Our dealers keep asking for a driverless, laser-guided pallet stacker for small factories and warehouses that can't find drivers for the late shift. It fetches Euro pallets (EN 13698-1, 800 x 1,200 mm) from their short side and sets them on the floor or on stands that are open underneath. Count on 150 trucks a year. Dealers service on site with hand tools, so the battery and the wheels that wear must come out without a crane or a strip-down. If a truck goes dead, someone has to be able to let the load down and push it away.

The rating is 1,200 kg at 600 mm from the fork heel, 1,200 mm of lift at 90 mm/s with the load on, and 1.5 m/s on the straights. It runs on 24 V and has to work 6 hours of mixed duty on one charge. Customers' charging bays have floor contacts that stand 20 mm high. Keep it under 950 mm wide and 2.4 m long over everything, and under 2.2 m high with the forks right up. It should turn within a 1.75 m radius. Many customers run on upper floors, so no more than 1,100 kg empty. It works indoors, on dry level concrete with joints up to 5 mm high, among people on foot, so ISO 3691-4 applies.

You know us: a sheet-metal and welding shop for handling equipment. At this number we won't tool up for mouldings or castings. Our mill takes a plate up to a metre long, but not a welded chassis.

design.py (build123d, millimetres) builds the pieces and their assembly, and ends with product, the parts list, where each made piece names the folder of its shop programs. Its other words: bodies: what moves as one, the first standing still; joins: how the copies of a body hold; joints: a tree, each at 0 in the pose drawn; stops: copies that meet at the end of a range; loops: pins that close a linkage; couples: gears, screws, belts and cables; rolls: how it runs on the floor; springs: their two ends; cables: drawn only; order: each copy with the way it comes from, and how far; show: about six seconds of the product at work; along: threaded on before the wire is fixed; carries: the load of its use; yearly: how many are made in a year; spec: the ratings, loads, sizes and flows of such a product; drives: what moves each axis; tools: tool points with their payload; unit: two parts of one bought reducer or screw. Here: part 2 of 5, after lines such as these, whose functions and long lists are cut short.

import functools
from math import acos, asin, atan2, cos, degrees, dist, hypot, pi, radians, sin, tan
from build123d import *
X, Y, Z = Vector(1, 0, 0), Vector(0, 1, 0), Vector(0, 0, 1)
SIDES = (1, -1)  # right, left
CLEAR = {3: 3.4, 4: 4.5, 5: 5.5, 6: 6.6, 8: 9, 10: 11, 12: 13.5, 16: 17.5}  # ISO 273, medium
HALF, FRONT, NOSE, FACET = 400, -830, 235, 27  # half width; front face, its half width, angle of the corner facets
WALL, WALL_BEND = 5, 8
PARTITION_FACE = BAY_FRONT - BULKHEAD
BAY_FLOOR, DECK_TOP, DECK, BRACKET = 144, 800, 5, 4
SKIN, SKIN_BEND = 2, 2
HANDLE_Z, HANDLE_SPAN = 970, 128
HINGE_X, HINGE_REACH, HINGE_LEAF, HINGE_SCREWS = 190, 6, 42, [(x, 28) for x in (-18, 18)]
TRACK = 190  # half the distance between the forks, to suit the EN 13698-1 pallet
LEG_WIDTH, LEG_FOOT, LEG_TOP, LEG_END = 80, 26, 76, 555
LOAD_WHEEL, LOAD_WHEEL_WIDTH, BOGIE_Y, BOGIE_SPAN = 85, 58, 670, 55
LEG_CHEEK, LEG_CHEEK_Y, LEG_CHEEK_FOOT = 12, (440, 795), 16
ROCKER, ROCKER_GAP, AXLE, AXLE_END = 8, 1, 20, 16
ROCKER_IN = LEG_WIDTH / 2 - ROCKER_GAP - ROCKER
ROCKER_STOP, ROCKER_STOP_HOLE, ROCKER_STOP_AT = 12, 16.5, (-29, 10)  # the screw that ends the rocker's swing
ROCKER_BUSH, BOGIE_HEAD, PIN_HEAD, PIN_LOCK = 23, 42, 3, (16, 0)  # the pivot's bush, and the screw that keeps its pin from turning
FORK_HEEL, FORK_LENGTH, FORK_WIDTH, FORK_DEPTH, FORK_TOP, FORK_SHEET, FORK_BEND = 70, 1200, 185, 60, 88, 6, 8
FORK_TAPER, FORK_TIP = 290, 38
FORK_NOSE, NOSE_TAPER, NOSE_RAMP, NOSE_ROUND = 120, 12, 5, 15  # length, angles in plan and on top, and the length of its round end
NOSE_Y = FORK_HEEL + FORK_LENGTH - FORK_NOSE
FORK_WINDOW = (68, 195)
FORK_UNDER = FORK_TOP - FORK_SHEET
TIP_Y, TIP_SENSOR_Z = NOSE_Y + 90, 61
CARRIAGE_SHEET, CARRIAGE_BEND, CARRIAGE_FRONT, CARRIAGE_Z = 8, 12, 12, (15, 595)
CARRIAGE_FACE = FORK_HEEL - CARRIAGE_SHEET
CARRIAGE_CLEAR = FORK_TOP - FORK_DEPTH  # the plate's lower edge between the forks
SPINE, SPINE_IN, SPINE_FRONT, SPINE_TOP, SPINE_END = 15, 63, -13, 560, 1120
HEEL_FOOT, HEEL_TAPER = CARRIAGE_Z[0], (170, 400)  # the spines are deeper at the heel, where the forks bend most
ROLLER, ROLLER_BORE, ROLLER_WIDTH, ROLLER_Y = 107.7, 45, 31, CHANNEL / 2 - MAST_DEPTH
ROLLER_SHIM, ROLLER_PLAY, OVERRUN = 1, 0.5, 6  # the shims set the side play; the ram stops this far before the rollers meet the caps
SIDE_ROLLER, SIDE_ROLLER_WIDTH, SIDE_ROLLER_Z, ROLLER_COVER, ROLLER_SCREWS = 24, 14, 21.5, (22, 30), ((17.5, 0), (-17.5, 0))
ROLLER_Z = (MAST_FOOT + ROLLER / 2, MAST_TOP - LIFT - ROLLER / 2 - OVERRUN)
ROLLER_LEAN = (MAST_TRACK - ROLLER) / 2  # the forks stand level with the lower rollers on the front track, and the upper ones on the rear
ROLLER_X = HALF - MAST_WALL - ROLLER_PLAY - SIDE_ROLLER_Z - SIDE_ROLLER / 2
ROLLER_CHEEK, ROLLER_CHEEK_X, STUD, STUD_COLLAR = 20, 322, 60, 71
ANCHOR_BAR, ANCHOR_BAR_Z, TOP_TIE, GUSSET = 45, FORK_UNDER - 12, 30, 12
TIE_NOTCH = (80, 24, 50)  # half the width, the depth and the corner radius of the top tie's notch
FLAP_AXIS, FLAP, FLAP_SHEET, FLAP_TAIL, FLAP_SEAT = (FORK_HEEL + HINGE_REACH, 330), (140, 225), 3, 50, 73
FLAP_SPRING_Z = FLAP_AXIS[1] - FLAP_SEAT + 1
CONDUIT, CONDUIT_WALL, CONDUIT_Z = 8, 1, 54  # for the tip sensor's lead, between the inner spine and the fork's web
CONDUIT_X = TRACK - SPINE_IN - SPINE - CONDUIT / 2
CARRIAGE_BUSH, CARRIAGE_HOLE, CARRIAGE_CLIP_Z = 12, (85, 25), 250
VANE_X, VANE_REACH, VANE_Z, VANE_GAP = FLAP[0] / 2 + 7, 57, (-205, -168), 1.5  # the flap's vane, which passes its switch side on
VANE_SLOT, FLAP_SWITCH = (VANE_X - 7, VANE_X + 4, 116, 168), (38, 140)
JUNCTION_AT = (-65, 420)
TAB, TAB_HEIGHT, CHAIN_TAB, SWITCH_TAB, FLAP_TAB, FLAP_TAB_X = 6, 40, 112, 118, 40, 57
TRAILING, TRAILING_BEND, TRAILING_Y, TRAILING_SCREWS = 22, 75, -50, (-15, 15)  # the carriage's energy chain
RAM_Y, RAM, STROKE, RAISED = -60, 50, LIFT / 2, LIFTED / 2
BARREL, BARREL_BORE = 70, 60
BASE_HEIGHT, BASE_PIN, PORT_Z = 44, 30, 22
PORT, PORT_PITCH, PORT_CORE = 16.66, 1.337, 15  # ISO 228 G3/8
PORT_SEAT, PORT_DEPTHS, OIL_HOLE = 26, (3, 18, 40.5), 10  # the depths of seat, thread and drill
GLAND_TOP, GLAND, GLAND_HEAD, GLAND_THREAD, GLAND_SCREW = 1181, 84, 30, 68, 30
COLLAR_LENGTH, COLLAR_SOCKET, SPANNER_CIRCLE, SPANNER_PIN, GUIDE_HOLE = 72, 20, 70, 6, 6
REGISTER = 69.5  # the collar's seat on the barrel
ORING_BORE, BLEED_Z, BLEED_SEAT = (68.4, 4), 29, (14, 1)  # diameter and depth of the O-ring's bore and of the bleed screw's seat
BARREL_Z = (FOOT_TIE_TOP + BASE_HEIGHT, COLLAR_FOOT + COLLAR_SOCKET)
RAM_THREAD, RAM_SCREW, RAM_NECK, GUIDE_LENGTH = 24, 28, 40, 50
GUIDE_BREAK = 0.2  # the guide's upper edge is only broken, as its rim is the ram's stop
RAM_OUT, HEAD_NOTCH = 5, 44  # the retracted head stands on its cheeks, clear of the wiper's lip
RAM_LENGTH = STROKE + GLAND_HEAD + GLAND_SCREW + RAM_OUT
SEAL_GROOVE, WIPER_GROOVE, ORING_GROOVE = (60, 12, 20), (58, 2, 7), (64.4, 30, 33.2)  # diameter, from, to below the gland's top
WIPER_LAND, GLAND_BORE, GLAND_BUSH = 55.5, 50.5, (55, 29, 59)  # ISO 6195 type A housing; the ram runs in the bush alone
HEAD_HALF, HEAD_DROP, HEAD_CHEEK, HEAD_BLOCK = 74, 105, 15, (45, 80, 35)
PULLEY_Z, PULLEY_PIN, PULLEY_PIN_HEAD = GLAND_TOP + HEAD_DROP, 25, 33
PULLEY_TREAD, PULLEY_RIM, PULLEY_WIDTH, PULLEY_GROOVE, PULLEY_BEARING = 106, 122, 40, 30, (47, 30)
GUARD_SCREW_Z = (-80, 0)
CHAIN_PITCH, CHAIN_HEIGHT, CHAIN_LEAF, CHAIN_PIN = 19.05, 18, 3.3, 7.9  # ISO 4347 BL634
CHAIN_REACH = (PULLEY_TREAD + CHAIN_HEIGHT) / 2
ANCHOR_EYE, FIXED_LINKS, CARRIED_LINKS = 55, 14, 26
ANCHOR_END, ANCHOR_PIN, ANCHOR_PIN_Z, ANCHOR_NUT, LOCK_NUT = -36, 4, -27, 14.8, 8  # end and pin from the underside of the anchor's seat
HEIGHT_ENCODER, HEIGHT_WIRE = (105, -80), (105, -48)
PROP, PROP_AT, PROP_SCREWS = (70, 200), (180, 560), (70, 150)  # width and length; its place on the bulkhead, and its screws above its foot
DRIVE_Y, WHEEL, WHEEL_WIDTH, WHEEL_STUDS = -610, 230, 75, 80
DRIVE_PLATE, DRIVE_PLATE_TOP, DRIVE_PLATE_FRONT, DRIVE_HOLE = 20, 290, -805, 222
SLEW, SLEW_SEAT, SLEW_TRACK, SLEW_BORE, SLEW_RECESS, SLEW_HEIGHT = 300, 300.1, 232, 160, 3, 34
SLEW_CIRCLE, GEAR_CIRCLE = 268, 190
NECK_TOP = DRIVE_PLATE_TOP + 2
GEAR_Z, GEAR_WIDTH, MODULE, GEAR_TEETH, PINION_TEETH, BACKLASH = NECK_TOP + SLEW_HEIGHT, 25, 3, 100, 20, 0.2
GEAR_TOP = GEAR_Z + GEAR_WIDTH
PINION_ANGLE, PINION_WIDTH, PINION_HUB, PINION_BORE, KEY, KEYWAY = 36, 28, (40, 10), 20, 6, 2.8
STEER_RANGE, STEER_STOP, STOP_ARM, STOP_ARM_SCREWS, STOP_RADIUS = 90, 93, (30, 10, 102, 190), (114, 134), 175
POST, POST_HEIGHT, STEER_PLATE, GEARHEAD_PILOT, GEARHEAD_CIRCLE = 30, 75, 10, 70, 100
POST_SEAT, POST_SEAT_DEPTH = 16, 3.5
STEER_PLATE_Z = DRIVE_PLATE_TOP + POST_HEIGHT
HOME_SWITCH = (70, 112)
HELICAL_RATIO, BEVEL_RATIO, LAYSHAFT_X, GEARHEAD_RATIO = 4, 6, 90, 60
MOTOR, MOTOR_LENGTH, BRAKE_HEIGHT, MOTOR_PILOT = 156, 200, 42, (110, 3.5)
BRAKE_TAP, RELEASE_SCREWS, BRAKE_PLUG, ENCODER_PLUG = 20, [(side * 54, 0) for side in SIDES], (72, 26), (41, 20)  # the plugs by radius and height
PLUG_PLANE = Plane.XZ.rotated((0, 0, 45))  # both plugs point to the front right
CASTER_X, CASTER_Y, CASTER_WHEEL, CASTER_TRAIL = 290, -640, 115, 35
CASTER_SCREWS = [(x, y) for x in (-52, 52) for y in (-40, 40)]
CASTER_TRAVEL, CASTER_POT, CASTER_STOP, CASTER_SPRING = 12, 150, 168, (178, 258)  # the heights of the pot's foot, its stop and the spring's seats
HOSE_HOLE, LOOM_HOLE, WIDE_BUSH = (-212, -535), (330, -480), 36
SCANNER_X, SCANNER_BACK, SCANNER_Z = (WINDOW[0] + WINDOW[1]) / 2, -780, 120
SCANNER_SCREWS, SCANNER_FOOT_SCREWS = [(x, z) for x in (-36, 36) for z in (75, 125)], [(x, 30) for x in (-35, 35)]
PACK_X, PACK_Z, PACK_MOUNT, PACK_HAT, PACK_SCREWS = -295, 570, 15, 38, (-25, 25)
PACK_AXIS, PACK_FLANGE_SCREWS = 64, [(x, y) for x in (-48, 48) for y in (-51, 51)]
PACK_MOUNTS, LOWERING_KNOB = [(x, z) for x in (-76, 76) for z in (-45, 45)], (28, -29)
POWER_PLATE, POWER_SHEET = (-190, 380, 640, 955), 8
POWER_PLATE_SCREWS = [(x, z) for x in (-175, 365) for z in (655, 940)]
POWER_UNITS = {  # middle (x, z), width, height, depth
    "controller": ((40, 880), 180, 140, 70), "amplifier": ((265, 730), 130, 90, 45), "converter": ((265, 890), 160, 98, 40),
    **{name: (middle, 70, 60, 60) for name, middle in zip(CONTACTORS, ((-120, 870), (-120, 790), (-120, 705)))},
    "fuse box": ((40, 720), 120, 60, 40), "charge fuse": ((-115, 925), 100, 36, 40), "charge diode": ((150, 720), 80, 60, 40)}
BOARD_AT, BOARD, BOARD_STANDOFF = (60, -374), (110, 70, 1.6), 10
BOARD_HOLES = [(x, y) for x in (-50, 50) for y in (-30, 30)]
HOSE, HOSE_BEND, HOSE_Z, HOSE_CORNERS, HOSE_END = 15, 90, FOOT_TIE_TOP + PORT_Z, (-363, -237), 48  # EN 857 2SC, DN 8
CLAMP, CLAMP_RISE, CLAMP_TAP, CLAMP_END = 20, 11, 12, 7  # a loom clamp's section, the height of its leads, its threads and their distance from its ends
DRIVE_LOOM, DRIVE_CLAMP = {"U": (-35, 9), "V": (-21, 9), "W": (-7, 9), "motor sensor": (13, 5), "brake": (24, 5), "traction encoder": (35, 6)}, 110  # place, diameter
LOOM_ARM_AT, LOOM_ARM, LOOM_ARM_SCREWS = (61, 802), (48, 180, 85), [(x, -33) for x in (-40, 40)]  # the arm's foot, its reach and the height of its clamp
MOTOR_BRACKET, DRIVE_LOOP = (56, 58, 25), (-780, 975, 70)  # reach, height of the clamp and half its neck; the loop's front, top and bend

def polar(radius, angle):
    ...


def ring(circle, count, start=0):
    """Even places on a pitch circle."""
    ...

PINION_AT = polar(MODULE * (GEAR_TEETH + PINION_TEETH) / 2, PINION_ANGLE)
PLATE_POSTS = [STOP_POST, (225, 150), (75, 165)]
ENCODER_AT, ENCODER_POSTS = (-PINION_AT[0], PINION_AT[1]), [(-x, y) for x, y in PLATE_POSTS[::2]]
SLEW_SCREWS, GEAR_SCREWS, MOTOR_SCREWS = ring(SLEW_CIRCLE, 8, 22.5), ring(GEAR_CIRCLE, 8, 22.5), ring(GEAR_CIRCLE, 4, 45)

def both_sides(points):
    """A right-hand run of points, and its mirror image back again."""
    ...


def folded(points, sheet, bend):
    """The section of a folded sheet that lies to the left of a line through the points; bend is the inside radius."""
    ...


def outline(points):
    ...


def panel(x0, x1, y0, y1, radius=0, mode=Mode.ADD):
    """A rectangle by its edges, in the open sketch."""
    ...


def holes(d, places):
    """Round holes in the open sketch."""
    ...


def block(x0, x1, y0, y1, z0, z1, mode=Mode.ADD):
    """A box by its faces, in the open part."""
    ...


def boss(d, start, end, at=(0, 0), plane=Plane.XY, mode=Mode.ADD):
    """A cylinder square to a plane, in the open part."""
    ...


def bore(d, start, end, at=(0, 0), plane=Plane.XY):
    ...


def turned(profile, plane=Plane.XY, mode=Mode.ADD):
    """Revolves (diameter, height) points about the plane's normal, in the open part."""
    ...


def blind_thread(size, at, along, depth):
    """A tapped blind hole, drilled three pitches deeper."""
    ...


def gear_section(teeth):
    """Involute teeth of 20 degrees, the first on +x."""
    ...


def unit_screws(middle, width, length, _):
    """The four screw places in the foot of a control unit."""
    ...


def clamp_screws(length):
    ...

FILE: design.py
def make_handle_plate():
    """Backs the hood's skirt behind the handle."""
    with BuildPart() as plate:
        with BuildSketch():
            RectangleRounded(HANDLE_SPAN + 50, 60, 6)
            holes(CLEAR[6], [(side * HANDLE_SPAN / 2, 0) for side in SIDES])
        extrude(amount=BRACKET)
    return plate.part


# ---------------------------------------------------------------- load wheel bogies

def make_rocker():
    with BuildPart() as rocker:
        with BuildSketch(Plane.YZ):
            SlotCenterToCenter(2 * BOGIE_SPAN, 54)
            holes(ROCKER_BUSH, [(0, 0)])
            holes(AXLE_END, [(side * BOGIE_SPAN, 0) for side in SIDES])
            holes(ROCKER_STOP_HOLE, [ROCKER_STOP_AT])
        extrude(amount=ROCKER / 2, both=True)
    return rocker.part


def axle_profile():
    """Its origin is in its middle."""
    seat, end, tip = AXLE + 0.01, AXLE_END + 0.04, ROCKER_IN + ROCKER
    half = [(seat, ROCKER_IN - 0.5), (seat - 1, ROCKER_IN), (end, ROCKER_IN), (end, tip - 1), (end - 2, tip), (0, tip)]
    return [*((d, -z) for d, z in reversed(half)), *half]


def make_wheel_axle():
    """A k5 seat for two 6204 bearings; the rockers are pressed onto its ends, up to the shoulders."""
    with BuildPart() as axle:
        turned(axle_profile())
    return axle.part


def pin_profile(size, grip, head):
    """A headed pin; it runs up z from under its head."""
    d, groove = size - 0.05, {20: 19, 25: 23.9}[size]
    return [(0, -PIN_HEAD), (head - 1, -PIN_HEAD), (head, 0.5 - PIN_HEAD), (head, 0), (d, 0), (d, grip), (groove, grip), (groove, grip + 1.5), (d, grip + 1.5),
        (d, grip + 3.5), (d - 2, grip + 4.5), (0, grip + 4.5)]


BOGIE_GRIP, HEAD_GRIP = LEG_WIDTH + 2 * LEG_CHEEK + 1.2, HEAD_BLOCK[0] + 2 * HEAD_CHEEK + 1.2


def make_bogie_pin():
    """Ground and chromed for the rockers' bushes; a screw through its head keeps it from turning in the cheeks."""
    with BuildPart() as pin:
        turned(pin_profile(AXLE, BOGIE_GRIP, BOGIE_HEAD))
        bore(CLEAR[5], -PIN_HEAD, 0, PIN_LOCK)
    return pin.part


# ---------------------------------------------------------------- carriage and forks

def junction_screws():
    return [(JUNCTION_AT[0] + x, JUNCTION_AT[1] + z) for x, z in ((0, -38), (0, 38))]


def make_carriage_plate():
    with BuildPart() as plate:
        extrude(Pos(Z=CARRIAGE_Z[0]) * folded(both_sides([(HALF, CARRIAGE_FRONT), (HALF, FORK_HEEL)]), CARRIAGE_SHEET, CARRIAGE_BEND),
            CARRIAGE_Z[1] - CARRIAGE_Z[0], dir=Z)
        with BuildSketch(Plane.XZ.offset(-FORK_HEEL)):
            for side in SIDES:
                panel(side * TRACK - SPINE_IN - SPINE - 0.25, side * TRACK + SPINE_IN + SPINE + 0.25, 0, FORK_UNDER)
                panel(side * TRACK - SPINE_IN, side * TRACK + SPINE_IN, 0, FORK_TOP)
                panel(side * (CONDUIT_X - CONDUIT / 2 - 0.5), side * TRACK, 0, CONDUIT_Z + CONDUIT / 2 + 1)
            panel(-TRACK, TRACK, 0, CARRIAGE_CLEAR)
            with Locations(*((x, FLAP_AXIS[1] + y) for x, y in HINGE_SCREWS)):
                Circle(CLEAR[5] / 2)
            with Locations(*junction_screws()):
                Circle(5 / 2)
            with Locations((0, FLAP_SPRING_Z)):
                Circle(6 / 2)
            panel(*VANE_SLOT, 4)
        extrude(amount=CARRIAGE_SHEET, mode=Mode.SUBTRACT)
    return plate.part


def fork_depth(y):
    """How far the fork's underside lies below its top, toward the tip."""
    return FORK_TIP + (FORK_DEPTH - FORK_TIP) * (FORK_HEEL + FORK_LENGTH - y) / FORK_TAPER


def make_fork():
    """A channel that drops over the leg; the load wheels rise into its window. Its top runs on under the carriage plate as a tongue between the spines.
    Its origin is on top, at the heel."""
    # The heel's seam goes right through, under a hollow fillet 10 long and 6 high whose toes are ground and crack-tested
    length = NOSE_Y - FORK_HEEL
    with BuildPart() as fork:
        extrude(Plane.XZ * folded(both_sides([(FORK_WIDTH / 2, -FORK_DEPTH), (FORK_WIDTH / 2, 0)]), FORK_SHEET, FORK_BEND), length, dir=Y)
        block(0.25 - SPINE_IN, SPINE_IN - 0.25, SPINE_FRONT - FORK_HEEL, 0, -FORK_SHEET, 0)
        with BuildSketch(Plane.YZ):
            Polygon((FORK_LENGTH - FORK_TAPER, -FORK_DEPTH), (length, -FORK_DEPTH), (length, -fork_depth(NOSE_Y)), align=None)
        extrude(amount=FORK_WIDTH, both=True, mode=Mode.SUBTRACT)
        with BuildSketch():
            with Locations((0, BOGIE_Y - FORK_HEEL)):
                RectangleRounded(*FORK_WINDOW, 10)
        extrude(amount=-FORK_SHEET, mode=Mode.SUBTRACT)
    return fork.part


def make_fork_nose():
    """A short channel that narrows to a round end and slopes down, to find its way into a pallet. Its origin is under its top, at the butt weld."""
    corner, ramp = FORK_SHEET + FORK_BEND, tan(radians(NOSE_RAMP))
    web = Plane((FORK_WIDTH / 2, 0, 0), (*polar(1, 90 + NOSE_TAPER), 0), (*polar(1, NOSE_TAPER), 0))  # x along it, y up
    start, end = corner * tan(radians(NOSE_TAPER)) + 1, FORK_NOSE - NOSE_ROUND
    heel, toe = FORK_SHEET - fork_depth(NOSE_Y), FORK_SHEET - fork_depth(NOSE_Y + end) + end * ramp
    first, last = [web.from_local_coords((x, 0, -corner)) for x in (start, end)]
    with BuildPart() as nose:
        with BuildSketch(web) as side:
            gap = FORK_SHEET * tan(radians(NOSE_TAPER))
            Polygon((gap - heel * ramp, heel), (end, toe), (end, -FORK_BEND), (gap + FORK_BEND * ramp, -FORK_BEND), align=None)
            fillet(side.vertices().group_by(Axis.X)[-1].sort_by(Axis.Y)[0], 10)
        extrude(amount=-FORK_SHEET)
        revolve(outline([first, first + Z * FORK_SHEET, last + Z * FORK_SHEET, last]), Axis(first - Z * FORK_BEND, web.x_dir), 90)
        mirror(about=Plane.YZ)
        with BuildSketch():
            with BuildLine():
                Polyline((-last.X, last.Y), (-first.X, first.Y), (-first.X, 0), (first.X, 0), (first.X, first.Y), (last.X, last.Y))
                ThreePointArc((last.X, last.Y), (0, FORK_NOSE), (-last.X, last.Y))
            make_face()
        extrude(amount=FORK_SHEET)
    return nose.part


def make_conduit():
    with BuildPart() as conduit:
        with BuildSketch(Plane.XZ):
            Circle(CONDUIT / 2)
            Circle(CONDUIT / 2 - CONDUIT_WALL, mode=Mode.SUBTRACT)
        extrude(amount=CARRIAGE_FACE - SPINE_END)
    return conduit.part


def make_fork_spine():
    """An L that runs down the carriage and on inside the fork. With 1,200 kg the toes of the heel's seam bear 125 MPa: a million lifts at 1.25 times that."""
    foot, knee = FORK_TOP - FORK_DEPTH, FORK_HEEL + FORK_LENGTH - FORK_TAPER
    with BuildPart() as spine:
        with BuildSketch(Plane.YZ):
            Polygon((SPINE_FRONT + 20, HEEL_FOOT), (HEEL_TAPER[0], HEEL_FOOT), (HEEL_TAPER[1], foot), (knee, foot), (SPINE_END, foot + 20), (SPINE_END, FORK_UNDER),
                    (CARRIAGE_FACE, FORK_UNDER), (CARRIAGE_FACE, SPINE_TOP), (SPINE_FRONT + 15, SPINE_TOP), (SPINE_FRONT, 260), (SPINE_FRONT, HEEL_FOOT + 20), align=None)
            holes(8, [(CARRIAGE_FACE, FORK_UNDER)])
        extrude(amount=SPINE / 2, both=True)
    return spine.part


def make_tip_plate():
    """Closes the nose, and holds the tip sensor; its origin is on the sensor's axis."""
    run = TIP_Y - NOSE_Y
    half = FORK_WIDTH / 2 - FORK_SHEET / cos(radians(NOSE_TAPER)) - run * tan(radians(NOSE_TAPER)) - 0.5
    foot, top = FORK_TOP - fork_depth(TIP_Y) - TIP_SENSOR_Z, FORK_UNDER - run * tan(radians(NOSE_RAMP)) - TIP_SENSOR_Z
    with BuildPart() as plate:
        with BuildSketch(Plane.XZ):
            Polygon(*both_sides([(half, foot), (half, top - FORK_BEND), (half - FORK_BEND, top)]), align=None)
            holes(12, [(0, 0)])
        extrude(amount=FORK_SHEET)
    return plate.part


def make_roller_cheek():
    low, high = ROLLER_Z
    with BuildPart() as cheek:
        with BuildSketch(Plane.YZ) as side:
            Polygon((ROLLER_Y - 48, low - 48), (CARRIAGE_FACE, low - 48), (CARRIAGE_FACE, SPINE_TOP), (0, SPINE_TOP), (ROLLER_Y - 48, high + 35),
                (ROLLER_Y - 48, high - 45),
                    (-40, high - 130), (-40, low + 130), (ROLLER_Y - 48, low + 45), align=None)
            fillet(side.vertices().filter_by(lambda v: v.X < -1), 30)
            holes(STUD + 0.3, [(ROLLER_Y - way * ROLLER_LEAN, z) for way, z in zip(SIDES, ROLLER_Z)])
        extrude(amount=ROLLER_CHEEK / 2, both=True)
    return cheek.part


def make_cheek_gusset():
    """Carries the lower roller's push across to the fork."""
    half = (ROLLER_CHEEK_X - TRACK - SPINE_IN - SPINE) / 2
    with BuildPart() as gusset:
        with BuildSketch():
            panel(-half, half, SPINE_FRONT, CARRIAGE_FACE)
        extrude(amount=GUSSET)
    return gusset.part


def make_anchor_bar():
    half = TRACK - SPINE_IN - SPINE
    with BuildPart() as bar:
        with BuildSketch():
            panel(-half, half, SPINE_FRONT - 2, CARRIAGE_FACE)
            holes(CLEAR[16], [(0, RAM_Y + CHAIN_REACH)])
            holes(CARRIAGE_BUSH, both_sides([CARRIAGE_HOLE]))
        extrude(amount=ANCHOR_BAR)
    return bar.part


def make_top_tie():
    """Closes the carriage; the chain runs through its notch, and the height wire is screwed into its tongue."""
    half, depth, radius = TIE_NOTCH
    with BuildPart() as tie:
        with BuildSketch():
            panel(-ROLLER_CHEEK_X - ROLLER_CHEEK, ROLLER_CHEEK_X + ROLLER_CHEEK, 0, CARRIAGE_FACE)
            panel(-half, half, depth - 2 * half, depth, radius, Mode.SUBTRACT)
            panel(HEIGHT_WIRE[0] - 15, HEIGHT_WIRE[0] + 15, HEIGHT_WIRE[1] - 15, 20, 10)
            holes(6, [HEIGHT_WIRE])
        extrude(amount=TOP_TIE)
        bore(CLEAR[6], 12, TOP_TIE, HEIGHT_WIRE)  # leaves 12 of thread for the wire's end
    return tie.part


def make_pallet_flap():
    """Its vane covers the switch after 10 of its 31 mm of travel, and until it is home; let go, its tail stops on the hinge.
    Its origin is on the hinge, and it is drawn pressed home."""
    (width, length), face = FLAP, HINGE_REACH + FLAP_SHEET
    with BuildPart() as flap:
        extrude(Plane.YZ * folded([(-HINGE_REACH, -length), (face, -length), (face, FLAP_TAIL)], FLAP_SHEET, FLAP_SHEET), width / 2, dir=X, both=True)
        extrude(Pos(Z=VANE_Z[0]) * folded([(VANE_X, -VANE_REACH), (VANE_X, face), (0, face)], FLAP_SHEET, FLAP_SHEET), VANE_Z[1] - VANE_Z[0], dir=Z)
        for x, y in [*HINGE_SCREWS, (0, FLAP_SEAT)]:
            bore(CLEAR[5], -face, -HINGE_REACH, (x, -y), Plane.XZ)
    return flap.part


# ---------------------------------------------------------------- lift cylinder: a single-acting plunger

def barrel_profile():
    top, seat = BARREL_Z[1] - BARREL_Z[0], REGISTER - 0.04
    return [(BARREL_BORE, 0), (BARREL - 6, 0), (BARREL, 3), (BARREL, top - COLLAR_SOCKET - 3), (seat, top - COLLAR_SOCKET - 2), (seat, top - 1), (seat - 2, top),
        (BARREL_BORE + 2, top), (BARREL_BORE, top - 3)]


def make_barrel():
    """Both ends are faced square: the foot has a weld chamfer, the top a register for the collar and a lead-in for the guide."""
    with BuildPart() as barrel:
        turned(barrel_profile())
    return barrel.part


def base_profile():
    spigot, top = BARREL_BORE - 0.4, BASE_HEIGHT + 8
    return [(0, -15), (BASE_PIN - 2, -15), (BASE_PIN, -14), (BASE_PIN, 0), (BARREL - 2, 0), (BARREL, 1), (BARREL, BASE_HEIGHT - 3), (BARREL - 6, BASE_HEIGHT),
            (spigot, BASE_HEIGHT), (spigot, top - 1), (spigot - 2, top), (0, top)]


def make_cylinder_base():
    """The G3/8 port meets a hole that rises into the barrel."""
    with BuildPart() as base:
        turned(base_profile())
        turned([(0, PORT_Z - 13), (OIL_HOLE, PORT_Z - 10), (OIL_HOLE, BASE_HEIGHT + 8), (0, BASE_HEIGHT + 8)], mode=Mode.SUBTRACT)
        seat, tap, tip = PORT_DEPTHS
        turned([(0, 0), (PORT_SEAT, 0), (PORT_SEAT, seat), (PORT, seat), (PORT, tap), (PORT_CORE, tap), (PORT_CORE, tip - 0.3 * PORT_CORE), (0, tip)],
            Plane((0, -BARREL / 2, PORT_Z), z_dir=Y), Mode.SUBTRACT)
    return base.part


def collar_profile():
    top, foot, (seal, depth) = COLLAR_LENGTH, COLLAR_LENGTH - GLAND_SCREW - 4, ORING_BORE
    return [(REGISTER, 0), (GLAND - 4, 0), (GLAND, 2), (GLAND, top - 0.5), (GLAND - 1, top), (seal + 1, top), (seal, top - 1),
            (seal, top - depth), (GLAND_THREAD, top - depth - 0.2), (GLAND_THREAD, foot),
            (BARREL_BORE + 2, foot), (BARREL_BORE + 2, COLLAR_SOCKET), (REGISTER, COLLAR_SOCKET)]


def make_cylinder_collar():
    """Welded on the barrel, and threaded M68 x 2 for the gland; the air is bled through its side."""
    with BuildPart() as collar:
        turned(collar_profile())
        bore(BLEED_SEAT[0], GLAND / 2 - BLEED_SEAT[1], GLAND / 2, (0, BLEED_Z), Plane.YZ)
        bore(6, 0, GLAND / 2, (0, BLEED_Z), Plane.YZ)
    return collar.part


def gland_profile():
    """Its origin is in its top face."""
    length, (seat, floor, _) = GLAND_HEAD + GLAND_SCREW, GLAND_BUSH
    return [(seat + 1, -length), (GLAND_THREAD - 3, -length), (GLAND_THREAD, 1.5 - length), (GLAND_THREAD, -GLAND_HEAD), (GLAND, -GLAND_HEAD), (GLAND, -2),
        (GLAND - 4, 0), (WIPER_LAND, 0), (WIPER_LAND, -WIPER_GROOVE[1]), (GLAND_BORE, -WIPER_GROOVE[1]), (GLAND_BORE, -floor), (seat, -floor), (seat, 0.5 - length)]


def make_gland():
    """Screwed home on the collar's face with a pin spanner, with thread lock."""
    with BuildPart() as gland:
        turned(gland_profile())
        for d, start, end in (SEAL_GROOVE, WIPER_GROOVE):
            bore(d, -start, -end)
        d, start, end = ORING_GROOVE
        turned([(d, -start), (GLAND, -start), (GLAND, -end), (d, -end)], mode=Mode.SUBTRACT)  # thread relief, and the O-ring's seat
        for x, y in ring(SPANNER_CIRCLE, 2):
            turned([(0, 0), (SPANNER_PIN, 0), (SPANNER_PIN, SPANNER_PIN), (0, 1.3 * SPANNER_PIN)], Plane((x, y, 0), z_dir=-Z), Mode.SUBTRACT)
    return gland.part


def ram_profile():
    """Its origin is at its upper shoulder; both ends are M24, with a relief, and go in with thread lock."""
    foot, d = -RAM_LENGTH, RAM - 0.05
    end = [(19.5, 0), (19.5, 6), (RAM_THREAD, 6), (RAM_THREAD, RAM_SCREW - 2), (RAM_THREAD - 4, RAM_SCREW), (0, RAM_SCREW)]
    return [*((w, foot - z) for w, z in reversed(end)), (RAM_NECK, foot), (RAM_NECK, foot + 6), (d - 4, foot + 6), (d, foot + 11), (d, -5), (d - 4, 0), *end]


def make_ram():
    with BuildPart() as ram:
        turned(ram_profile())
    return ram.part


def guide_profile():
    d = BARREL_BORE - 0.3
    return [(RAM_THREAD, -GUIDE_LENGTH), (d - 2, -GUIDE_LENGTH), (d, 1 - GUIDE_LENGTH), (d, -GUIDE_BREAK), (d - 2 * GUIDE_BREAK, 0), (RAM_THREAD, 0)]


def make_ram_guide():
    """Guides the ram's foot and stops it under the gland; the oil passes through its four holes."""
    with BuildPart() as guide:
        turned(guide_profile())
        for place in ring(47, 4):
            bore(GUIDE_HOLE, -GUIDE_LENGTH, 0, place)
    return guide.part


def make_ram_prop():
    """Set round the raised ram, between gland and head, it holds the carriage up without oil. Its origin is at its foot, on the bulkhead."""
    width, length = PROP
    with BuildPart() as prop:
        extrude(folded(both_sides([(-width / 2, width), (-width / 2, 0)]), BRACKET, BRACKET), length, dir=Z)
        for z in PROP_SCREWS:
            bore(CLEAR[6], -BRACKET, 0, (0, z), Plane.XZ)
    return prop.part


def make_head_block():
    with BuildPart() as head:
        with BuildSketch():
            Rectangle(*HEAD_BLOCK[:2])
            holes(RAM_THREAD, [(0, 0)])
        extrude(amount=HEAD_BLOCK[2])
    return head.part


def head_outline(half):
    """Half an octagon about the pulley, on two straight sides."""
    flat = half * tan(radians(22.5))
    return both_sides([(half, -HEAD_DROP), (half, flat), (flat, half)])


def make_head_cheek():
    """Its origin is on the pulley's pin."""
    with BuildPart() as cheek:
        with BuildSketch(Plane.YZ) as side:
            Polygon(*head_outline(HEAD_HALF), align=None)
            fillet(side.vertices(), 6)
            holes(PULLEY_PIN, [(0, 0)])
            panel(-HEAD_NOTCH / 2, HEAD_NOTCH / 2, -HEAD_DROP - RAM_OUT, RAM_OUT - HEAD_DROP, 2, Mode.SUBTRACT)
        extrude(amount=HEAD_CHEEK / 2, both=True)
        for side in SIDES:
            for z in GUARD_SCREW_Z:
                blind_thread(5, (0, side * HEAD_HALF, z), -side * Y, 10)
    return cheek.part


def make_chain_guard():
    with BuildPart() as guard:
        extrude(Plane.YZ * folded(head_outline(HEAD_HALF + SKIN), SKIN, SKIN_BEND), HEAD_BLOCK[0] / 2 + HEAD_CHEEK, dir=X, both=True)
        for side in SIDES:
            for z in GUARD_SCREW_Z:
                bore(CLEAR[5], -2 * HEAD_HALF, 2 * HEAD_HALF, (side * (HEAD_BLOCK[0] + HEAD_CHEEK) / 2, z), Plane.XZ)
    return guard.part


def pulley_profile():
    half, groove, (seat, width) = PULLEY_WIDTH / 2, PULLEY_GROOVE / 2, PULLEY_BEARING
    return [(seat - 5, -half), (PULLEY_RIM - 2, -half), (PULLEY_RIM, 1 - half), (PULLEY_RIM, -groove), (PULLEY_TREAD, -groove), (PULLEY_TREAD, groove),
        (PULLEY_RIM, groove),
            (PULLEY_RIM, half - 1), (PULLEY_RIM - 2, half), (seat + 2, half), (seat - 0.02, half - 1), (seat - 0.02, -width / 2), (seat - 5, -width / 2)]


def make_chain_pulley():
    with BuildPart() as pulley:
        turned(pulley_profile())
    return pulley.part


def make_pulley_pin():
    with BuildPart() as pin:
        turned(pin_profile(PULLEY_PIN, HEAD_GRIP, PULLEY_PIN_HEAD))
    return pin.part


def spacer_profile():
    length = (HEAD_BLOCK[0] - PULLEY_BEARING[1]) / 2 - 0.4
    return [(PULLEY_PIN + 0.3, 0), (33, 0), (33, length), (PULLEY_PIN + 0.3, length)]


def make_pulley_spacer():
    with BuildPart() as spacer:
        turned(spacer_profile())
    return spacer.part


# ---------------------------------------------------------------- steering

def make_ring_gear():
    """Turns the drive unit, and carries its motor."""
    with BuildPart() as gear:
        extrude(gear_section(GEAR_TEETH), GEAR_WIDTH, dir=Z)
        turned([(0, 0), (SLEW_BORE + 2, 0), (SLEW_BORE, 1), (SLEW_BORE, GEAR_WIDTH - 1), (SLEW_BORE + 2, GEAR_WIDTH), (0, GEAR_WIDTH)], mode=Mode.SUBTRACT)
        with BuildSketch():
            with Locations(*GEAR_SCREWS):
                Circle(CLEAR[10] / 2)
            with Locations(*MOTOR_SCREWS, *((0, -r) for r in STOP_ARM_SCREWS)):
                Circle(8 / 2)
            with Locations(HOME_SWITCH):  # the straight-ahead mark
                Circle(CLEAR[10] / 2)
        extrude(amount=GEAR_WIDTH, mode=Mode.SUBTRACT)
    return gear.part


def make_steering_pinion():
    top = PINION_WIDTH + PINION_HUB[1]
    with BuildPart() as pinion:
        extrude(gear_section(PINION_TEETH), PINION_WIDTH, dir=Z)
        boss(PINION_HUB[0], PINION_WIDTH, top)
        turned([(0, 0), (PINION_BORE, 0), (PINION_BORE, top - 0.5), (PINION_BORE + 1, top), (0, top)], mode=Mode.SUBTRACT)
        block(0, PINION_BORE / 2 + KEYWAY, -KEY / 2, KEY / 2, 0, top, Mode.SUBTRACT)  # DIN 6885 keyway
    return pinion.part


def flange_screws(middle):
    return [(middle[0] + x, middle[1] + y) for x, y in ring(GEARHEAD_CIRCLE, 4, 45)]


def post_seats(posts):
    """The seats under a plate; the first is 1 wider, so that a blow on the end stop leaves the gears' mesh alone."""
    return [(POST_SEAT + (k == 0), place) for k, place in enumerate(posts)]


def gear_plate(corners, pilot, posts):
    """A plate on posts, in the open part; its origin is on the steering axis. The posts' spigots set its pinion to the ring gear."""
    with BuildSketch() as top:
        Polygon(*corners, align=None)
        fillet(top.vertices(), 10)
        holes(GEARHEAD_PILOT, [pilot])
        holes(CLEAR[10], posts)
        holes(6, flange_screws(pilot))
    extrude(top.sketch, STEER_PLATE)
    for d, place in post_seats(posts):
        bore(d, 0, POST_SEAT_DEPTH, place)


def make_steering_plate():
    """Carries the steering servo and the home switch."""
    with BuildPart() as plate:
        gear_plate([(145, 22), (200, 22), (243, 110), (243, 180), (55, 180), (55, 100), (95, 60)], PINION_AT, PLATE_POSTS)
        bore(12, 0, STEER_PLATE, HOME_SWITCH)
    return plate.part


def make_encoder_plate():
    with BuildPart() as plate:
        gear_plate([(-145, 22), (-95, 60), (-55, 150), (-55, 180), (-100, 180), (-196, 156), (-196, 22)], ENCODER_AT, ENCODER_POSTS)
    return plate.part


def post_profile():
    spigot, length = POST_SEAT - 0.05, POST_SEAT_DEPTH - 0.5
    end = [(CLEAR[10], -length), (spigot - 1, -length), (spigot, 0.5 - length), (spigot, 0), (POST - 1, 0), (POST, 0.5)]
    return [*end, *((d, POST_HEIGHT - z) for d, z in reversed(end))]


def make_post():
    """The two beside the gear are also the steering's end stops."""
    with BuildPart() as post:
        turned(post_profile())
    return post.part


def make_stop_arm():
    width, thickness, start, end = STOP_ARM
    with BuildPart() as arm:
        with BuildSketch():
            panel(-width / 2, width / 2, -end, -start, 4)
            holes(CLEAR[8], [(0, -r) for r in STOP_ARM_SCREWS])
        extrude(amount=thickness)
    return arm.part


# ---------------------------------------------------------------- brackets, power plate and board

def make_scanner_bracket():
    """Hangs from the drive plate; its origin is at the foot of the scanner's back."""
    top = DRIVE_PLATE_TOP - SCANNER_Z + BRACKET
    with BuildPart() as bracket:
        extrude(Plane.YZ * folded([(45, top), (0, top), (0, 58)], BRACKET, BRACKET), 50, dir=X, both=True)
        for place in SCANNER_SCREWS:
            bore(CLEAR[5], -BRACKET, 0, place, Plane.XZ)
        for place in SCANNER_FOOT_SCREWS:
            bore(CLEAR[6], top - BRACKET, top, place)
    return bracket.part


def make_pack_bracket():
    """A hat section on four rubber mounts; its origin is between its feet."""
    with BuildPart() as bracket:
        extrude(folded(both_sides([(92, 0), (46, 0), (46, BRACKET - PACK_HAT)]), BRACKET, BRACKET), 62, dir=Z, both=True)
        for place in PACK_MOUNTS:
            bore(CLEAR[6], 0, BRACKET, place, Plane.XZ)
        for z in PACK_SCREWS:
            bore(CLEAR[10], 0, PACK_HAT, (0, z), Plane.XZ)
    return bracket.part


def make_loom_arm():
    """Stands out from the power plate, and holds the fixed end of the drive unit's loop. Its origin is on the plate, level with the arm's top."""
    foot, reach, height = LOOM_ARM
    with BuildPart() as arm:
        extrude(Plane.YZ * folded([(0, -foot), (0, 0), (-reach, 0), (-reach, height + CLAMP / 2 + 2)], WALL, WALL), DRIVE_CLAMP / 2, dir=X, both=True)
        for place in LOOM_ARM_SCREWS:
            bore(CLEAR[5], 0, WALL, place, Plane.XZ)
        for x in clamp_screws(DRIVE_CLAMP):
            bore(CLEAR[5], reach, reach + WALL, (x, height), Plane.XZ)
    return arm.part

def make_motor_bracket():
    """Lies under two of the brake's screws, and holds the turning end of the loop. Its origin is on the steering axis."""
    reach, height, neck = MOTOR_BRACKET
    with BuildPart() as bracket:
        extrude(Plane.YZ * folded([(-reach, height), (-reach, 0), (-36, 0)], BRACKET, BRACKET), neck, dir=X, both=True)
        with BuildSketch():
            Polygon(*both_sides([(neck, 2 * BRACKET + 2 - reach), (58, -36), (58, -16)]), align=None)
            holes(64, [(0, 0)])  # round the encoder
            holes(CLEAR[6], brake_screws()[1:])
        extrude(amount=BRACKET)
        with BuildSketch(Plane.XZ.offset(reach)):
            panel(-DRIVE_CLAMP / 2 - 2, DRIVE_CLAMP / 2 + 2, height - CLAMP / 2 - 2, height + CLAMP / 2 + 2, 4)
            holes(CLEAR[5], [(x, height) for x in clamp_screws(DRIVE_CLAMP)])
        extrude(amount=-BRACKET)
    return bracket.part


def make_power_plate():
    """Carries the power units and spreads their heat into the partition."""
    with BuildPart() as plate:
        with BuildSketch(Plane.XZ):
            panel(*POWER_PLATE, 8)
            holes(CLEAR[6], POWER_PLATE_SCREWS)
            holes(5, [p for unit in POWER_UNITS.values() for p in unit_screws(*unit)])
            holes(5, [(LOOM_ARM_AT[0] + x, LOOM_ARM_AT[1] + z) for x, z in LOOM_ARM_SCREWS])
        extrude(amount=POWER_SHEET)
    return plate.part


def make_interface_board():
    """CAN node for the lamps, floor lights, buzzer and the fork and steering switches."""
    with BuildPart() as board:
        with BuildSketch():
            Rectangle(*BOARD[:2])
            holes(3.2, BOARD_HOLES)
        extrude(amount=BOARD[2])
    return board.part


# ---------------------------------------------------------------- standard parts

def hexagon(across, start, end, plane=Plane.XY, mode=Mode.ADD):
    extrude(plane.offset(start) * outline(ring(across / cos(radians(30)), 6)), end - start, dir=plane.z_dir, mode=mode)


def shank(size, length):
    lead = min(0.6, 0.12 * size)
    return [(0, -length), (size - 2 * lead, -length), (size, lead - length)]


@functools.cache
def cap_screw(size, length):
    """ISO 4762."""
    head, key = {3: (5.5, 2.5), 4: (7, 3), 5: (8.5, 4), 6: (10, 5), 8: (13, 6), 10: (16, 8)}[size]
    with BuildPart() as screw:
        turned([*shank(size, length), (size, 0), (head, 0), (head, 0.9 * size), (0.89 * head, size), (0, size)])
        hexagon(key, 0.45 * size, size, mode=Mode.SUBTRACT)
    return screw.part


@functools.cache
def button_screw(size, length):
    """ISO 7380."""
    head, key = {5: (9.5, 3), 6: (10.5, 4)}[size]
    with BuildPart() as screw:
        turned([*shank(size, length), (size, 0), (head, 0), (head, 0.08 * size), (0.9 * head, 0.22 * size), (0.45 * head, 0.55 * size), (0, 0.55 * size)])
        hexagon(key, 0.22 * size, size, mode=Mode.SUBTRACT)
    return screw.part


def low_head_screw(size, length):
    """DIN 7984."""
    head, height, key = {12: (18, 7, 8)}[size]
    with BuildPart() as screw:
        turned([*shank(size, length), (size, 0), (head, 0), (head, height - 1), (head - 2, height), (0, height)])
        hexagon(key, height - 5, height, mode=Mode.SUBTRACT)
    return screw.part


def shoulder_screw(d, length, size, thread):
    """ISO 7379; its origin is at the shoulder."""
    head = 1.6 * d
    with BuildPart() as screw:
        turned([*shank(size, thread), (size, 0), (d - 0.03, 0), (d - 0.03, length), (head, length), (head, length + 0.7 * d), (0, length + 0.7 * d)])
        hexagon(d / 2, length + 0.3 * d, length + d, mode=Mode.SUBTRACT)
    return screw.part


@functools.cache
def nut(size, thin=None):
    """ISO 4032, ISO 4035 of the height given, and the thin M12 and M22 nuts of sensors and panel fittings."""
    across, height = {4: (7, 3.2), 5: (8, 4.7), 6: (10, 5.2), 12: (17, 4), 16: (24, ANCHOR_NUT), 22: (27, 5)}[size]
    height = thin or height
    with BuildPart() as part:
        hexagon(across, 0, height)
        bore(size, 0, height)
    return part.part


@functools.cache
def washer(inner, outer, thickness):
    with BuildPart() as part:
        turned([(inner, 0), (outer, 0), (outer, thickness), (inner, thickness)])
    return part.part


def circlip(groove):
    """DIN 471, 1.2 thick."""
    with BuildPart() as clip:
        with BuildSketch():
            with Locations((-0.6, 0)):
                Circle(groove / 2 + 2.2)
            panel(groove / 2 - 2, groove / 2 + 4, -5, 5, 1.5)
            holes(groove, [(0, 0)])
            holes(2, [(groove / 2 + 2, side * 3) for side in SIDES])
            panel(0, groove, -1, 1, mode=Mode.SUBTRACT)
        extrude(amount=1.2)
    return clip.part


def spring_pin(d, length):
    wall, lead = {4: (0.8, 0.6)}[d]
    return plain((d - 2 * wall, 0), (d - lead, 0), (d, lead), (d, length - lead), (d - lead, length), (d - 2 * wall, length))


def plain(*profile):
    """A bought part that is round throughout, by its (diameter, height) points."""
    with BuildPart() as part:
        turned(profile)
    return part.part


def bar(*faces):
    with BuildPart() as part:
        block(*faces)
    return part.part


def o_ring(inner, cord):
    with BuildPart() as seal:
        Torus((inner + cord) / 2, cord / 2)
    return seal.part


def bearing_rings(inner, track, outer, width, inner_width=None):
    a, b, end = 0.3 * width, 0.7 * width, inner_width or width
    return (plain((inner, 0), (track, 0), (track, a), (track + 6, a), (track + 6, b), (track, b), (track, end), (inner, end)),
            plain((track + 0.1, 0), (outer - 2, 0), (outer, 1), (outer, width - 1), (outer - 2, width), (track + 0.1, width), (track + 0.1, b + 0.05),
                (track + 6.1, b + 0.05), (track + 6.1, a - 0.05), (track + 0.1, a - 0.05)))


def tyre(inner, outer, width):
    with BuildPart() as part:
        turned([(inner, -width / 2), (outer, -width / 2), (outer, width / 2), (inner, width / 2)])
        fillet(part.edges().filter_by(GeomType.CIRCLE).group_by(SortBy.RADIUS)[-1], 4)
    return part.part


# ---------------------------------------------------------------- bought drive unit, its origins on the steering axis at the floor

WHEEL_AXIS = Plane.YZ.shift_origin((0, 0, WHEEL / 2))


def make_gearbox_housing():
    with BuildPart() as housing:
        boss(180, 42, 125, plane=WHEEL_AXIS)
        boss(90, 29, 42, plane=WHEEL_AXIS)
        block(55, 125, -45, 45, WHEEL / 2, 236)
        boss(214, 234, NECK_TOP)
        boss(164, 234, 266, (LAYSHAFT_X, 0))
        boss(SLEW_BORE - 0.1, NECK_TOP, GEAR_TOP - 0.5)
        boss(18, 125, 130, (0, -55), WHEEL_AXIS)  # magnetic drain plug
        boss(14, 125, 134, (0, 100), WHEEL_AXIS)  # breather
        bore(160, 50, 118, plane=WHEEL_AXIS)
        bore(40.1, 29, 122, plane=WHEEL_AXIS)
        bore(34, 170, 240, (LAYSHAFT_X, 0))
        bore(152, 239, 261, (LAYSHAFT_X, 0))
        bore(40, 239, 343.1)
        bore(24, 343, GEAR_TOP)
        bore(MOTOR_PILOT[0], GEAR_TOP - MOTOR_PILOT[1] - 0.5, GEAR_TOP)
        for place in GEAR_SCREWS:
            bore(10, NECK_TOP - 25, NECK_TOP, place)
    return housing.part


def make_gearbox_input():
    with BuildPart() as shaft:
        turned([(0, 239.1), (35, 239.1), (35, 261), (39.9, 261), (39.9, 343), (0, 343)])
        hexagon(17.1, 312, 343, mode=Mode.SUBTRACT)
        turned([(0, 341), (17, 341), (21, 343), (0, 343)], mode=Mode.SUBTRACT)
    return shaft.part


def make_gearbox_layshaft():
    return plain((0, 168), (22, 168), (26, 196), (33.9, 196), (33.9, 239.1), (143, 239.1), (143, 260.9), (0, 260.9))


def make_gearbox_output():
    with BuildPart() as shaft:
        turned([(0, 4), (50, 4), (50, 14), (110, 14), (110, 28.9), (40, 28.9), (40, 50.1), (70, 50.1), (70, 60), (152, 60), (152, 76), (40, 76), (40, 121),
            (0, 121)], WHEEL_AXIS)
        for place in ring(WHEEL_STUDS, 5, 90):
            bore(10, 14, 29, place, WHEEL_AXIS)
    return shaft.part


def make_drive_hub():
    half = WHEEL_WIDTH / 2
    with BuildPart() as hub:
        turned([(50.1, 2), (160, 2), (172, -half), (190, -half), (190, half), (172, half), (160, 14), (50.1, 14)])
        for place in ring(WHEEL_STUDS, 5, 90):
            bore(CLEAR[10], 2, 14, place)
    return hub.part


def brake_screws():
    return ring(108, 3, 90)


def make_motor_case():
    """Its origin is on the ring gear; its spigot centres it in the gearbox's neck."""
    spigot, length = MOTOR_PILOT[0] - 0.04, MOTOR_PILOT[1]
    with BuildPart() as case:
        ribs = [p for z in range(30, 170, 20) for p in ((MOTOR - 6, z), (MOTOR - 6, z + 10), (MOTOR, z + 10), (MOTOR, z + 20))]
        turned([(20.1, -length), (spigot - 2, -length), (spigot, 1 - length), (spigot, 0), (MOTOR, 0), (MOTOR, 30), *ribs, (MOTOR, MOTOR_LENGTH), (20.1, MOTOR_LENGTH)])
        with BuildSketch():
            with PolarLocations(GEAR_CIRCLE / 2 - 10, 4, 45):
                SlotOverall(44, 24)
            holes(CLEAR[8], MOTOR_SCREWS)
        extrude(amount=12)
        block(-45, 45, -112, -70, 110, 170)
        for x in (-28, 0, 28):
            boss(18, 170, 184, (x, -95))
        boss(14, 112, 122, (0, 140), Plane.XZ)  # the plug of its speed and temperature sensors
        bore(140, 20, MOTOR_LENGTH - 22)
        for place in brake_screws():
            bore(6, MOTOR_LENGTH - BRAKE_TAP, MOTOR_LENGTH, place)
    return case.part


def make_motor_stator():
    return plain((92, 26), (128, 26), (128, 50), (140, 50), (140, 150), (128, 150), (128, 172), (92, 172), (92, 150), (80.8, 150), (80.8, 50), (92, 50))


def make_motor_rotor():
    top = MOTOR_LENGTH + BRAKE_HEIGHT + 25
    with BuildPart() as rotor:
        turned([(0, -4), (20, -4), (20, 20.1), (28, 20.1), (28, 50), (80, 50), (80, 150), (28, 150), (28, MOTOR_LENGTH - 22.1), (20, MOTOR_LENGTH - 22.1),
            (20, MOTOR_LENGTH + 1), (0, MOTOR_LENGTH + 1)])
        hexagon(17, -36, -4)
        hexagon(17, MOTOR_LENGTH + 1, MOTOR_LENGTH + 12)
        boss(15, MOTOR_LENGTH + 12, top)
    return rotor.part


def make_brake():
    """Its two release screws draw the armature off the disc, so that a dead truck can be pushed."""
    with BuildPart() as brake:
        turned([(96, 0), (126, 0), (126, BRAKE_HEIGHT), (24, BRAKE_HEIGHT), (24, 9.3), (96, 9.3)])
        boss(12, 60, BRAKE_PLUG[0], (0, BRAKE_PLUG[1]), PLUG_PLANE)
        for place in RELEASE_SCREWS:
            bore(6, 10, BRAKE_HEIGHT, place)
        for place in brake_screws():
            bore(CLEAR[6], 0, BRAKE_HEIGHT, place)
        for side in SIDES:
            bore(4, BRAKE_HEIGHT - 10, BRAKE_HEIGHT, (side * 36, 0))
    return brake.part


def make_brake_disc():
    with BuildPart() as disc:
        boss(92, 1, 9)
        hexagon(17, 1, 9, mode=Mode.SUBTRACT)
    return disc.part


def make_traction_encoder():
    with BuildPart() as encoder:
        with BuildSketch():
            SlotOverall(84, 16)
            holes(CLEAR[4], [(side * 36, 0) for side in SIDES])
        extrude(amount=3)
        boss(58, 0, 36)
        boss(14, 26, ENCODER_PLUG[0], (0, ENCODER_PLUG[1]), PLUG_PLANE)
        bore(15.1, 0, 28)
    return encoder.part


def make_slew_outer():
    """Its origin is in the floor of the recess."""
    top = SLEW_HEIGHT - 1
    with BuildPart() as outer:
        turned([(SLEW_TRACK + 0.1, 0), (SLEW - 2, 0), (SLEW, 1), (SLEW, top), (SLEW_TRACK + 0.1, top), (SLEW_TRACK + 0.1, 26), (SLEW_TRACK + 14.1, 19),
            (SLEW_TRACK + 0.1, 12)])
        for place in SLEW_SCREWS:
            bore(CLEAR[10], 0, top, place)
            bore(18, top - 11, top, place)
    return outer.part


def make_slew_inner():
    foot = NECK_TOP - DRIVE_PLATE_TOP + SLEW_RECESS
    with BuildPart() as inner:
        turned([(SLEW_BORE, foot), (SLEW_TRACK, foot), (SLEW_TRACK, 12), (SLEW_TRACK + 14, 19), (SLEW_TRACK, 26), (SLEW_TRACK, foot + SLEW_HEIGHT),
            (SLEW_BORE, foot + SLEW_HEIGHT)])
        for place in GEAR_SCREWS:
            bore(CLEAR[10], 0, foot + SLEW_HEIGHT, place)
    return inner.part


def make_gearhead_case():
    """Its origin is on the steering plate."""
    with BuildPart() as case:
        with BuildSketch():
            RectangleRounded(90, 90, 6)
            holes(CLEAR[6], ring(GEARHEAD_CIRCLE, 4, 45))
        extrude(amount=10)
        turned([(0, -3), (GEARHEAD_PILOT - 0.04, -3), (GEARHEAD_PILOT - 0.04, 0), (80, 0), (80, 100), (0, 100)])
        turned([(0, -3), (28.1, -3), (28.1, 12), (62, 12), (62, 72), (24.1, 72), (24.1, 96), (50, 96), (50, 100), (0, 100)], mode=Mode.SUBTRACT)
        for place in ring(70, 4):
            bore(5, 86, 100, place)
    return case.part


PINION_Z = GEAR_Z - 2
SHAFT_END = PINION_Z - STEER_PLATE_Z - STEER_PLATE
KEY_SEAT = (PINION_BORE / 2 - 3.5, PINION_BORE / 2 + 2.5, -KEY / 2, KEY / 2, SHAFT_END + 5, SHAFT_END + 33)


def make_gearhead_output():
    shoulder = SHAFT_END + PINION_WIDTH + PINION_HUB[1]
    with BuildPart() as shaft:
        turned([(0, SHAFT_END + 0.5), (PINION_BORE - 1, SHAFT_END + 0.5), (PINION_BORE - 0.02, SHAFT_END + 1), (PINION_BORE - 0.02, shoulder), (28, shoulder), (28, 12.1),
            (60, 12.1), (60, 42), (0, 42)])
        block(*KEY_SEAT, Mode.SUBTRACT)
        bore(6, SHAFT_END, SHAFT_END + 16)
    return shaft.part


def make_gearhead_sun():
    with BuildPart() as sun:
        turned([(0, 42.1), (40, 42.1), (40, 71.9), (24, 71.9), (24, 95), (0, 95)])
        hexagon(12, 74, 95, mode=Mode.SUBTRACT)
    return sun.part


def make_servo_case():
    with BuildPart() as case:
        with BuildSketch():
            RectangleRounded(62, 62, 4)
            holes(CLEAR[5], ring(70, 4, 45))
        extrude(amount=7)
        boss(49.95, -3, 0)
        boss(58, 7, 125)
        for side in SIDES:
            boss(14, 125, 137, (side * 14, 0))
        turned([(0, -3), (14.1, -3), (14.1, 15), (32.8, 15), (32.8, 80), (14.1, 80), (14.1, 100), (0, 100)], mode=Mode.SUBTRACT)
    return case.part


def make_servo_rotor():
    with BuildPart() as rotor:
        turned([(0, -4), (14, -4), (14, 15.1), (32, 15.1), (32, 79.9), (14, 79.9), (14, 98), (0, 98)])
        hexagon(12, -24, -4)
    return rotor.part


def make_encoder_case():
    """Its pinion makes two and a half turns from lock to lock; a gear train inside counts them, with the power off too. Its origin is on the encoder plate."""
    with BuildPart() as case:
        with BuildSketch():
            RectangleRounded(90, 90, 6)
            holes(CLEAR[6], flange_screws((0, 0)))
        extrude(amount=6)
        turned([(0, -3), (GEARHEAD_PILOT - 1, -3), (GEARHEAD_PILOT - 0.04, -2.5), (GEARHEAD_PILOT - 0.04, 0), (58, 0), (58, 66), (14, 66), (14, 78), (0, 78)])
        turned([(0, -3), (12.1, -3), (12.1, 10), (24.1, 10), (24.1, 40), (0, 40)], mode=Mode.SUBTRACT)
    return case.part


def make_measuring_pinion():
    foot = GEAR_Z + 5 - STEER_PLATE_Z - STEER_PLATE
    with BuildPart() as pinion:
        extrude(Pos(Z=foot) * gear_section(PINION_TEETH), GEAR_WIDTH - 10, dir=Z)
        turned([(0, foot), (12, foot), (12, 10.1), (24, 10.1), (24, 39.9), (0, 39.9)])
    return pinion.part


def caster_stem(play, start, end, mode=Mode.ADD):
    """Round with two flats, so that the plunger only slides."""
    with BuildSketch(Plane.XY.offset(start)) as stem:
        Circle(26 + play)
        Rectangle(48 + 2 * play, 60, mode=Mode.INTERSECT)
    extrude(stem.sketch, end - start, dir=Z, mode=mode)


def make_caster_mount():
    """The spring pot and its top plate; its origin is on the swivel axis, at the floor."""
    with BuildPart() as mount:
        with BuildSketch(Plane.XY.offset(CASTER_SPRING[1])):
            RectangleRounded(130, 106, 10)
            holes(10, CASTER_SCREWS)
        extrude(amount=DRIVE_PLATE_TOP - DRIVE_PLATE - CASTER_SPRING[1])
        boss(84, CASTER_POT, CASTER_SPRING[1])
        bore(70.1, CASTER_STOP, CASTER_SPRING[1])
        caster_stem(0.1, CASTER_POT, CASTER_STOP, Mode.SUBTRACT)
    return mount.part


CASTER_CROWN = CASTER_POT - CASTER_TRAVEL - 1


def make_caster_plunger():
    """The spring presses it down on its stop; the fork swivels in its stem."""
    with BuildPart() as plunger:
        caster_stem(0, CASTER_CROWN + 0.1, CASTER_STOP)
        boss(70, CASTER_STOP, CASTER_SPRING[1] - CASTER_TRAVEL)
        bore(60, *CASTER_SPRING)
        turned([(0, CASTER_CROWN), (30.1, CASTER_CROWN), (30.1, 155), (40.1, 155), (40.1, 170), (0, 170)], mode=Mode.SUBTRACT)
    return plunger.part


def make_caster_fork():
    axle = (CASTER_TRAIL, CASTER_WHEEL / 2)
    with BuildPart() as fork:
        turned([(0, 122), (90, 122), (90, CASTER_CROWN), (30, CASTER_CROWN), (30, 155.1), (40, 155.1), (40, 169.9), (0, 169.9)])
        for side in SIDES:
            with BuildSketch(Plane.YZ.offset(side * 32)):
                Polygon((-28, 130), (axle[0] - 18, axle[1] - 18), (axle[0] + 18, axle[1] - 18), (axle[0] + 18, axle[1] + 10), (28, 130), align=None)
            extrude(amount=3, both=True)
        boss(20, -38, 38, axle, Plane.YZ)
    return fork.part


# ---------------------------------------------------------------- bought lift parts

def leaf_chain(links, seat):
    """One end of the BL634 chain on its M16 anchor bolt; its origin is on the plate that takes the bolt."""
    pins = [(0, ANCHOR_EYE + k * CHAIN_PITCH) for k in range(links + 1)]
    with BuildPart() as chain:
        turned([(0, ANCHOR_END - seat), (14, ANCHOR_END - seat), (16, ANCHOR_END - seat + 1), (16, 30), (0, 30)])
        bore(ANCHOR_PIN, -8, 8, (0, ANCHOR_PIN_Z - seat), Plane.YZ)
        block(-3.5 * CHAIN_LEAF, 3.5 * CHAIN_LEAF, -11, 11, 30, ANCHOR_EYE - 2)
        for layer in range(7):
            with BuildSketch(Plane.YZ.offset((layer - 3.5) * CHAIN_LEAF)):
                with Locations(*((0, z + CHAIN_PITCH / 2) for _, z in pins[layer % 2:-1:2])):
                    SlotCenterToCenter(CHAIN_PITCH, CHAIN_HEIGHT - layer % 2 * 0.4, rotation=90)
            extrude(amount=CHAIN_LEAF)
        with BuildSketch(Plane.YZ):
            with Locations(*pins):
                Circle(CHAIN_PIN / 2)
        extrude(amount=3.5 * CHAIN_LEAF + 2, both=True)
    return chain.part


def make_roller_stud():
    """The mast roller's own stud, welded into the cheek; its origin is in the bearing's inner face."""
    face, end, seat = ROLLER_CHEEK_X + ROLLER_CHEEK - ROLLER_X, ROLLER_COVER[0] - 0.2, ROLLER_BORE - 0.02
    with BuildPart() as stud:
        turned([(0, face + 4 - ROLLER_CHEEK), (STUD - 6, face + 4 - ROLLER_CHEEK), (STUD, face + 7 - ROLLER_CHEEK), (STUD, face), (STUD_COLLAR, face),
            (STUD_COLLAR, -ROLLER_SHIM), (seat, -ROLLER_SHIM), (seat, end - 0.5), (seat - 1, end), (0, end)])
        block(-12.1, 12.1, -13, 13, SIDE_ROLLER_Z - SIDE_ROLLER / 2 - 3, end, Mode.SUBTRACT)
        for place in ROLLER_SCREWS:
            bore(5, end - 16, end, place)
    return stud.part


def make_roller_hub():
    """The inner ring, with the cover that carries the side roller."""
    (under, top), half = ROLLER_COVER, SIDE_ROLLER_WIDTH / 2 + 0.1
    with BuildPart() as hub:
        add(bearing_rings(ROLLER_BORE, STUD_COLLAR + 1, ROLLER, ROLLER_WIDTH, top)[0])
        boss(ROLLER_BORE, under, top)
        block(-12, 12, -12.9, 12.9, SIDE_ROLLER_Z - 7, under)
        block(-half, half, -13, 13, 0, top, Mode.SUBTRACT)
        boss(8, -half, half, (0, SIDE_ROLLER_Z), Plane.YZ)
        for place in ROLLER_SCREWS:
            bore(CLEAR[5], under, top, place)
            bore(9.5, top - 5, top, place)
    return hub.part


def make_wiper():
    """Its lip stands out of the gland; its origin is in the gland's top face."""
    d, top, foot = WIPER_GROOVE
    return plain((RAM + 2, 0.2 - foot), (d + 0.3, 0.2 - foot), (d + 0.3, -0.2 - top), (WIPER_LAND - 0.2, -0.2 - top), (WIPER_LAND - 0.2, 0), (RAM + 1.5, 2.5),
        (RAM - 0.4, 2.5), (RAM + 2, -0.2 - top))


def make_wire_end():
    with BuildPart() as end:
        turned([(0, -20), (4, -20), (4, 0), (6, 0), (6, 10), (0, 10)])
        hexagon(10, -8, 0)
    return end.part


def make_trailing_end():
    """An end bracket of the energy chain, which grips the cable; its origin is in its mouth."""
    with BuildPart() as end:
        block(-TRAILING / 2, TRAILING / 2, -TRAILING, TRAILING, 0, TAB_HEIGHT)
        bore(7, 0, TAB_HEIGHT)
        for y in TRAILING_SCREWS:
            bore(CLEAR[5], -TRAILING, TRAILING, (y, TAB_HEIGHT / 2), Plane.YZ)
    return end.part


def make_hose_end():
    """A swivel nut and its crimped sleeve; its origin is on the nose of the nipple."""
    with BuildPart() as end:
        hexagon(22, -11, 6)
        boss(20, 6, HOSE_END)
        bore(18, -11, 0)
        bore(8, 0, HOSE_END)
    return end.part


def make_burst_valve():
    with BuildPart() as valve:
        turned([(9, -12), (PORT, -12), (PORT, 0), (22, 0), (22, 4), (18, 4), (18, 38), (9, 38)])
        hexagon(19, 5, 20)
        bore(9, 0, 38)
    return valve.part


PACK_NIPPLE = (HOSE_HOLE[0] - PACK_X, HOSE_HOLE[1] - PARTITION_FACE + PACK_MOUNT + PACK_HAT, -26)


def make_pack_manifold():
    """Pump, relief, check and lowering valve; its origin is on its bracket."""
    *hose, nose = PACK_NIPPLE
    with BuildPart() as manifold:
        block(-58, 58, -2 * PACK_AXIS, 0, -45, 45)
        boss(40, 120, 186, (-22, 0), Plane.XZ)
        hexagon(22, 120, 156, Plane.XZ.shift_origin((28, 0, 0)))
        block(58, hose[0] + 11, hose[1] - 11, hose[1] + 11, -6, 16)
        boss(18, nose, -6, hose)
        block(58, 88, -118, -92, -20, 0)
        boss(28, 0, 16, (74, -105))  # filler and breather
        bore(12, 2 * PACK_AXIS - 16, 2 * PACK_AXIS, LOWERING_KNOB, Plane.XZ)
        for z in PACK_SCREWS:
            bore(10, 0, 20, (0, z), Plane.XZ)
        for x, y in PACK_FLANGE_SCREWS:
            for side in SIDES:
                bore(6, side * 31, side * 45, (x, y - PACK_AXIS))
    return manifold.part


def make_lowering_knob():
    """Opens a needle valve to the tank, and lets the load down without power."""
    with BuildPart() as knob:
        hexagon(17, 0, 8)
        turned([(0, -14), (12, -14), (12, 0), (8, 0), (8, 40), (24, 40), (24, 50), (20, 52), (0, 52)])
    return knob.part
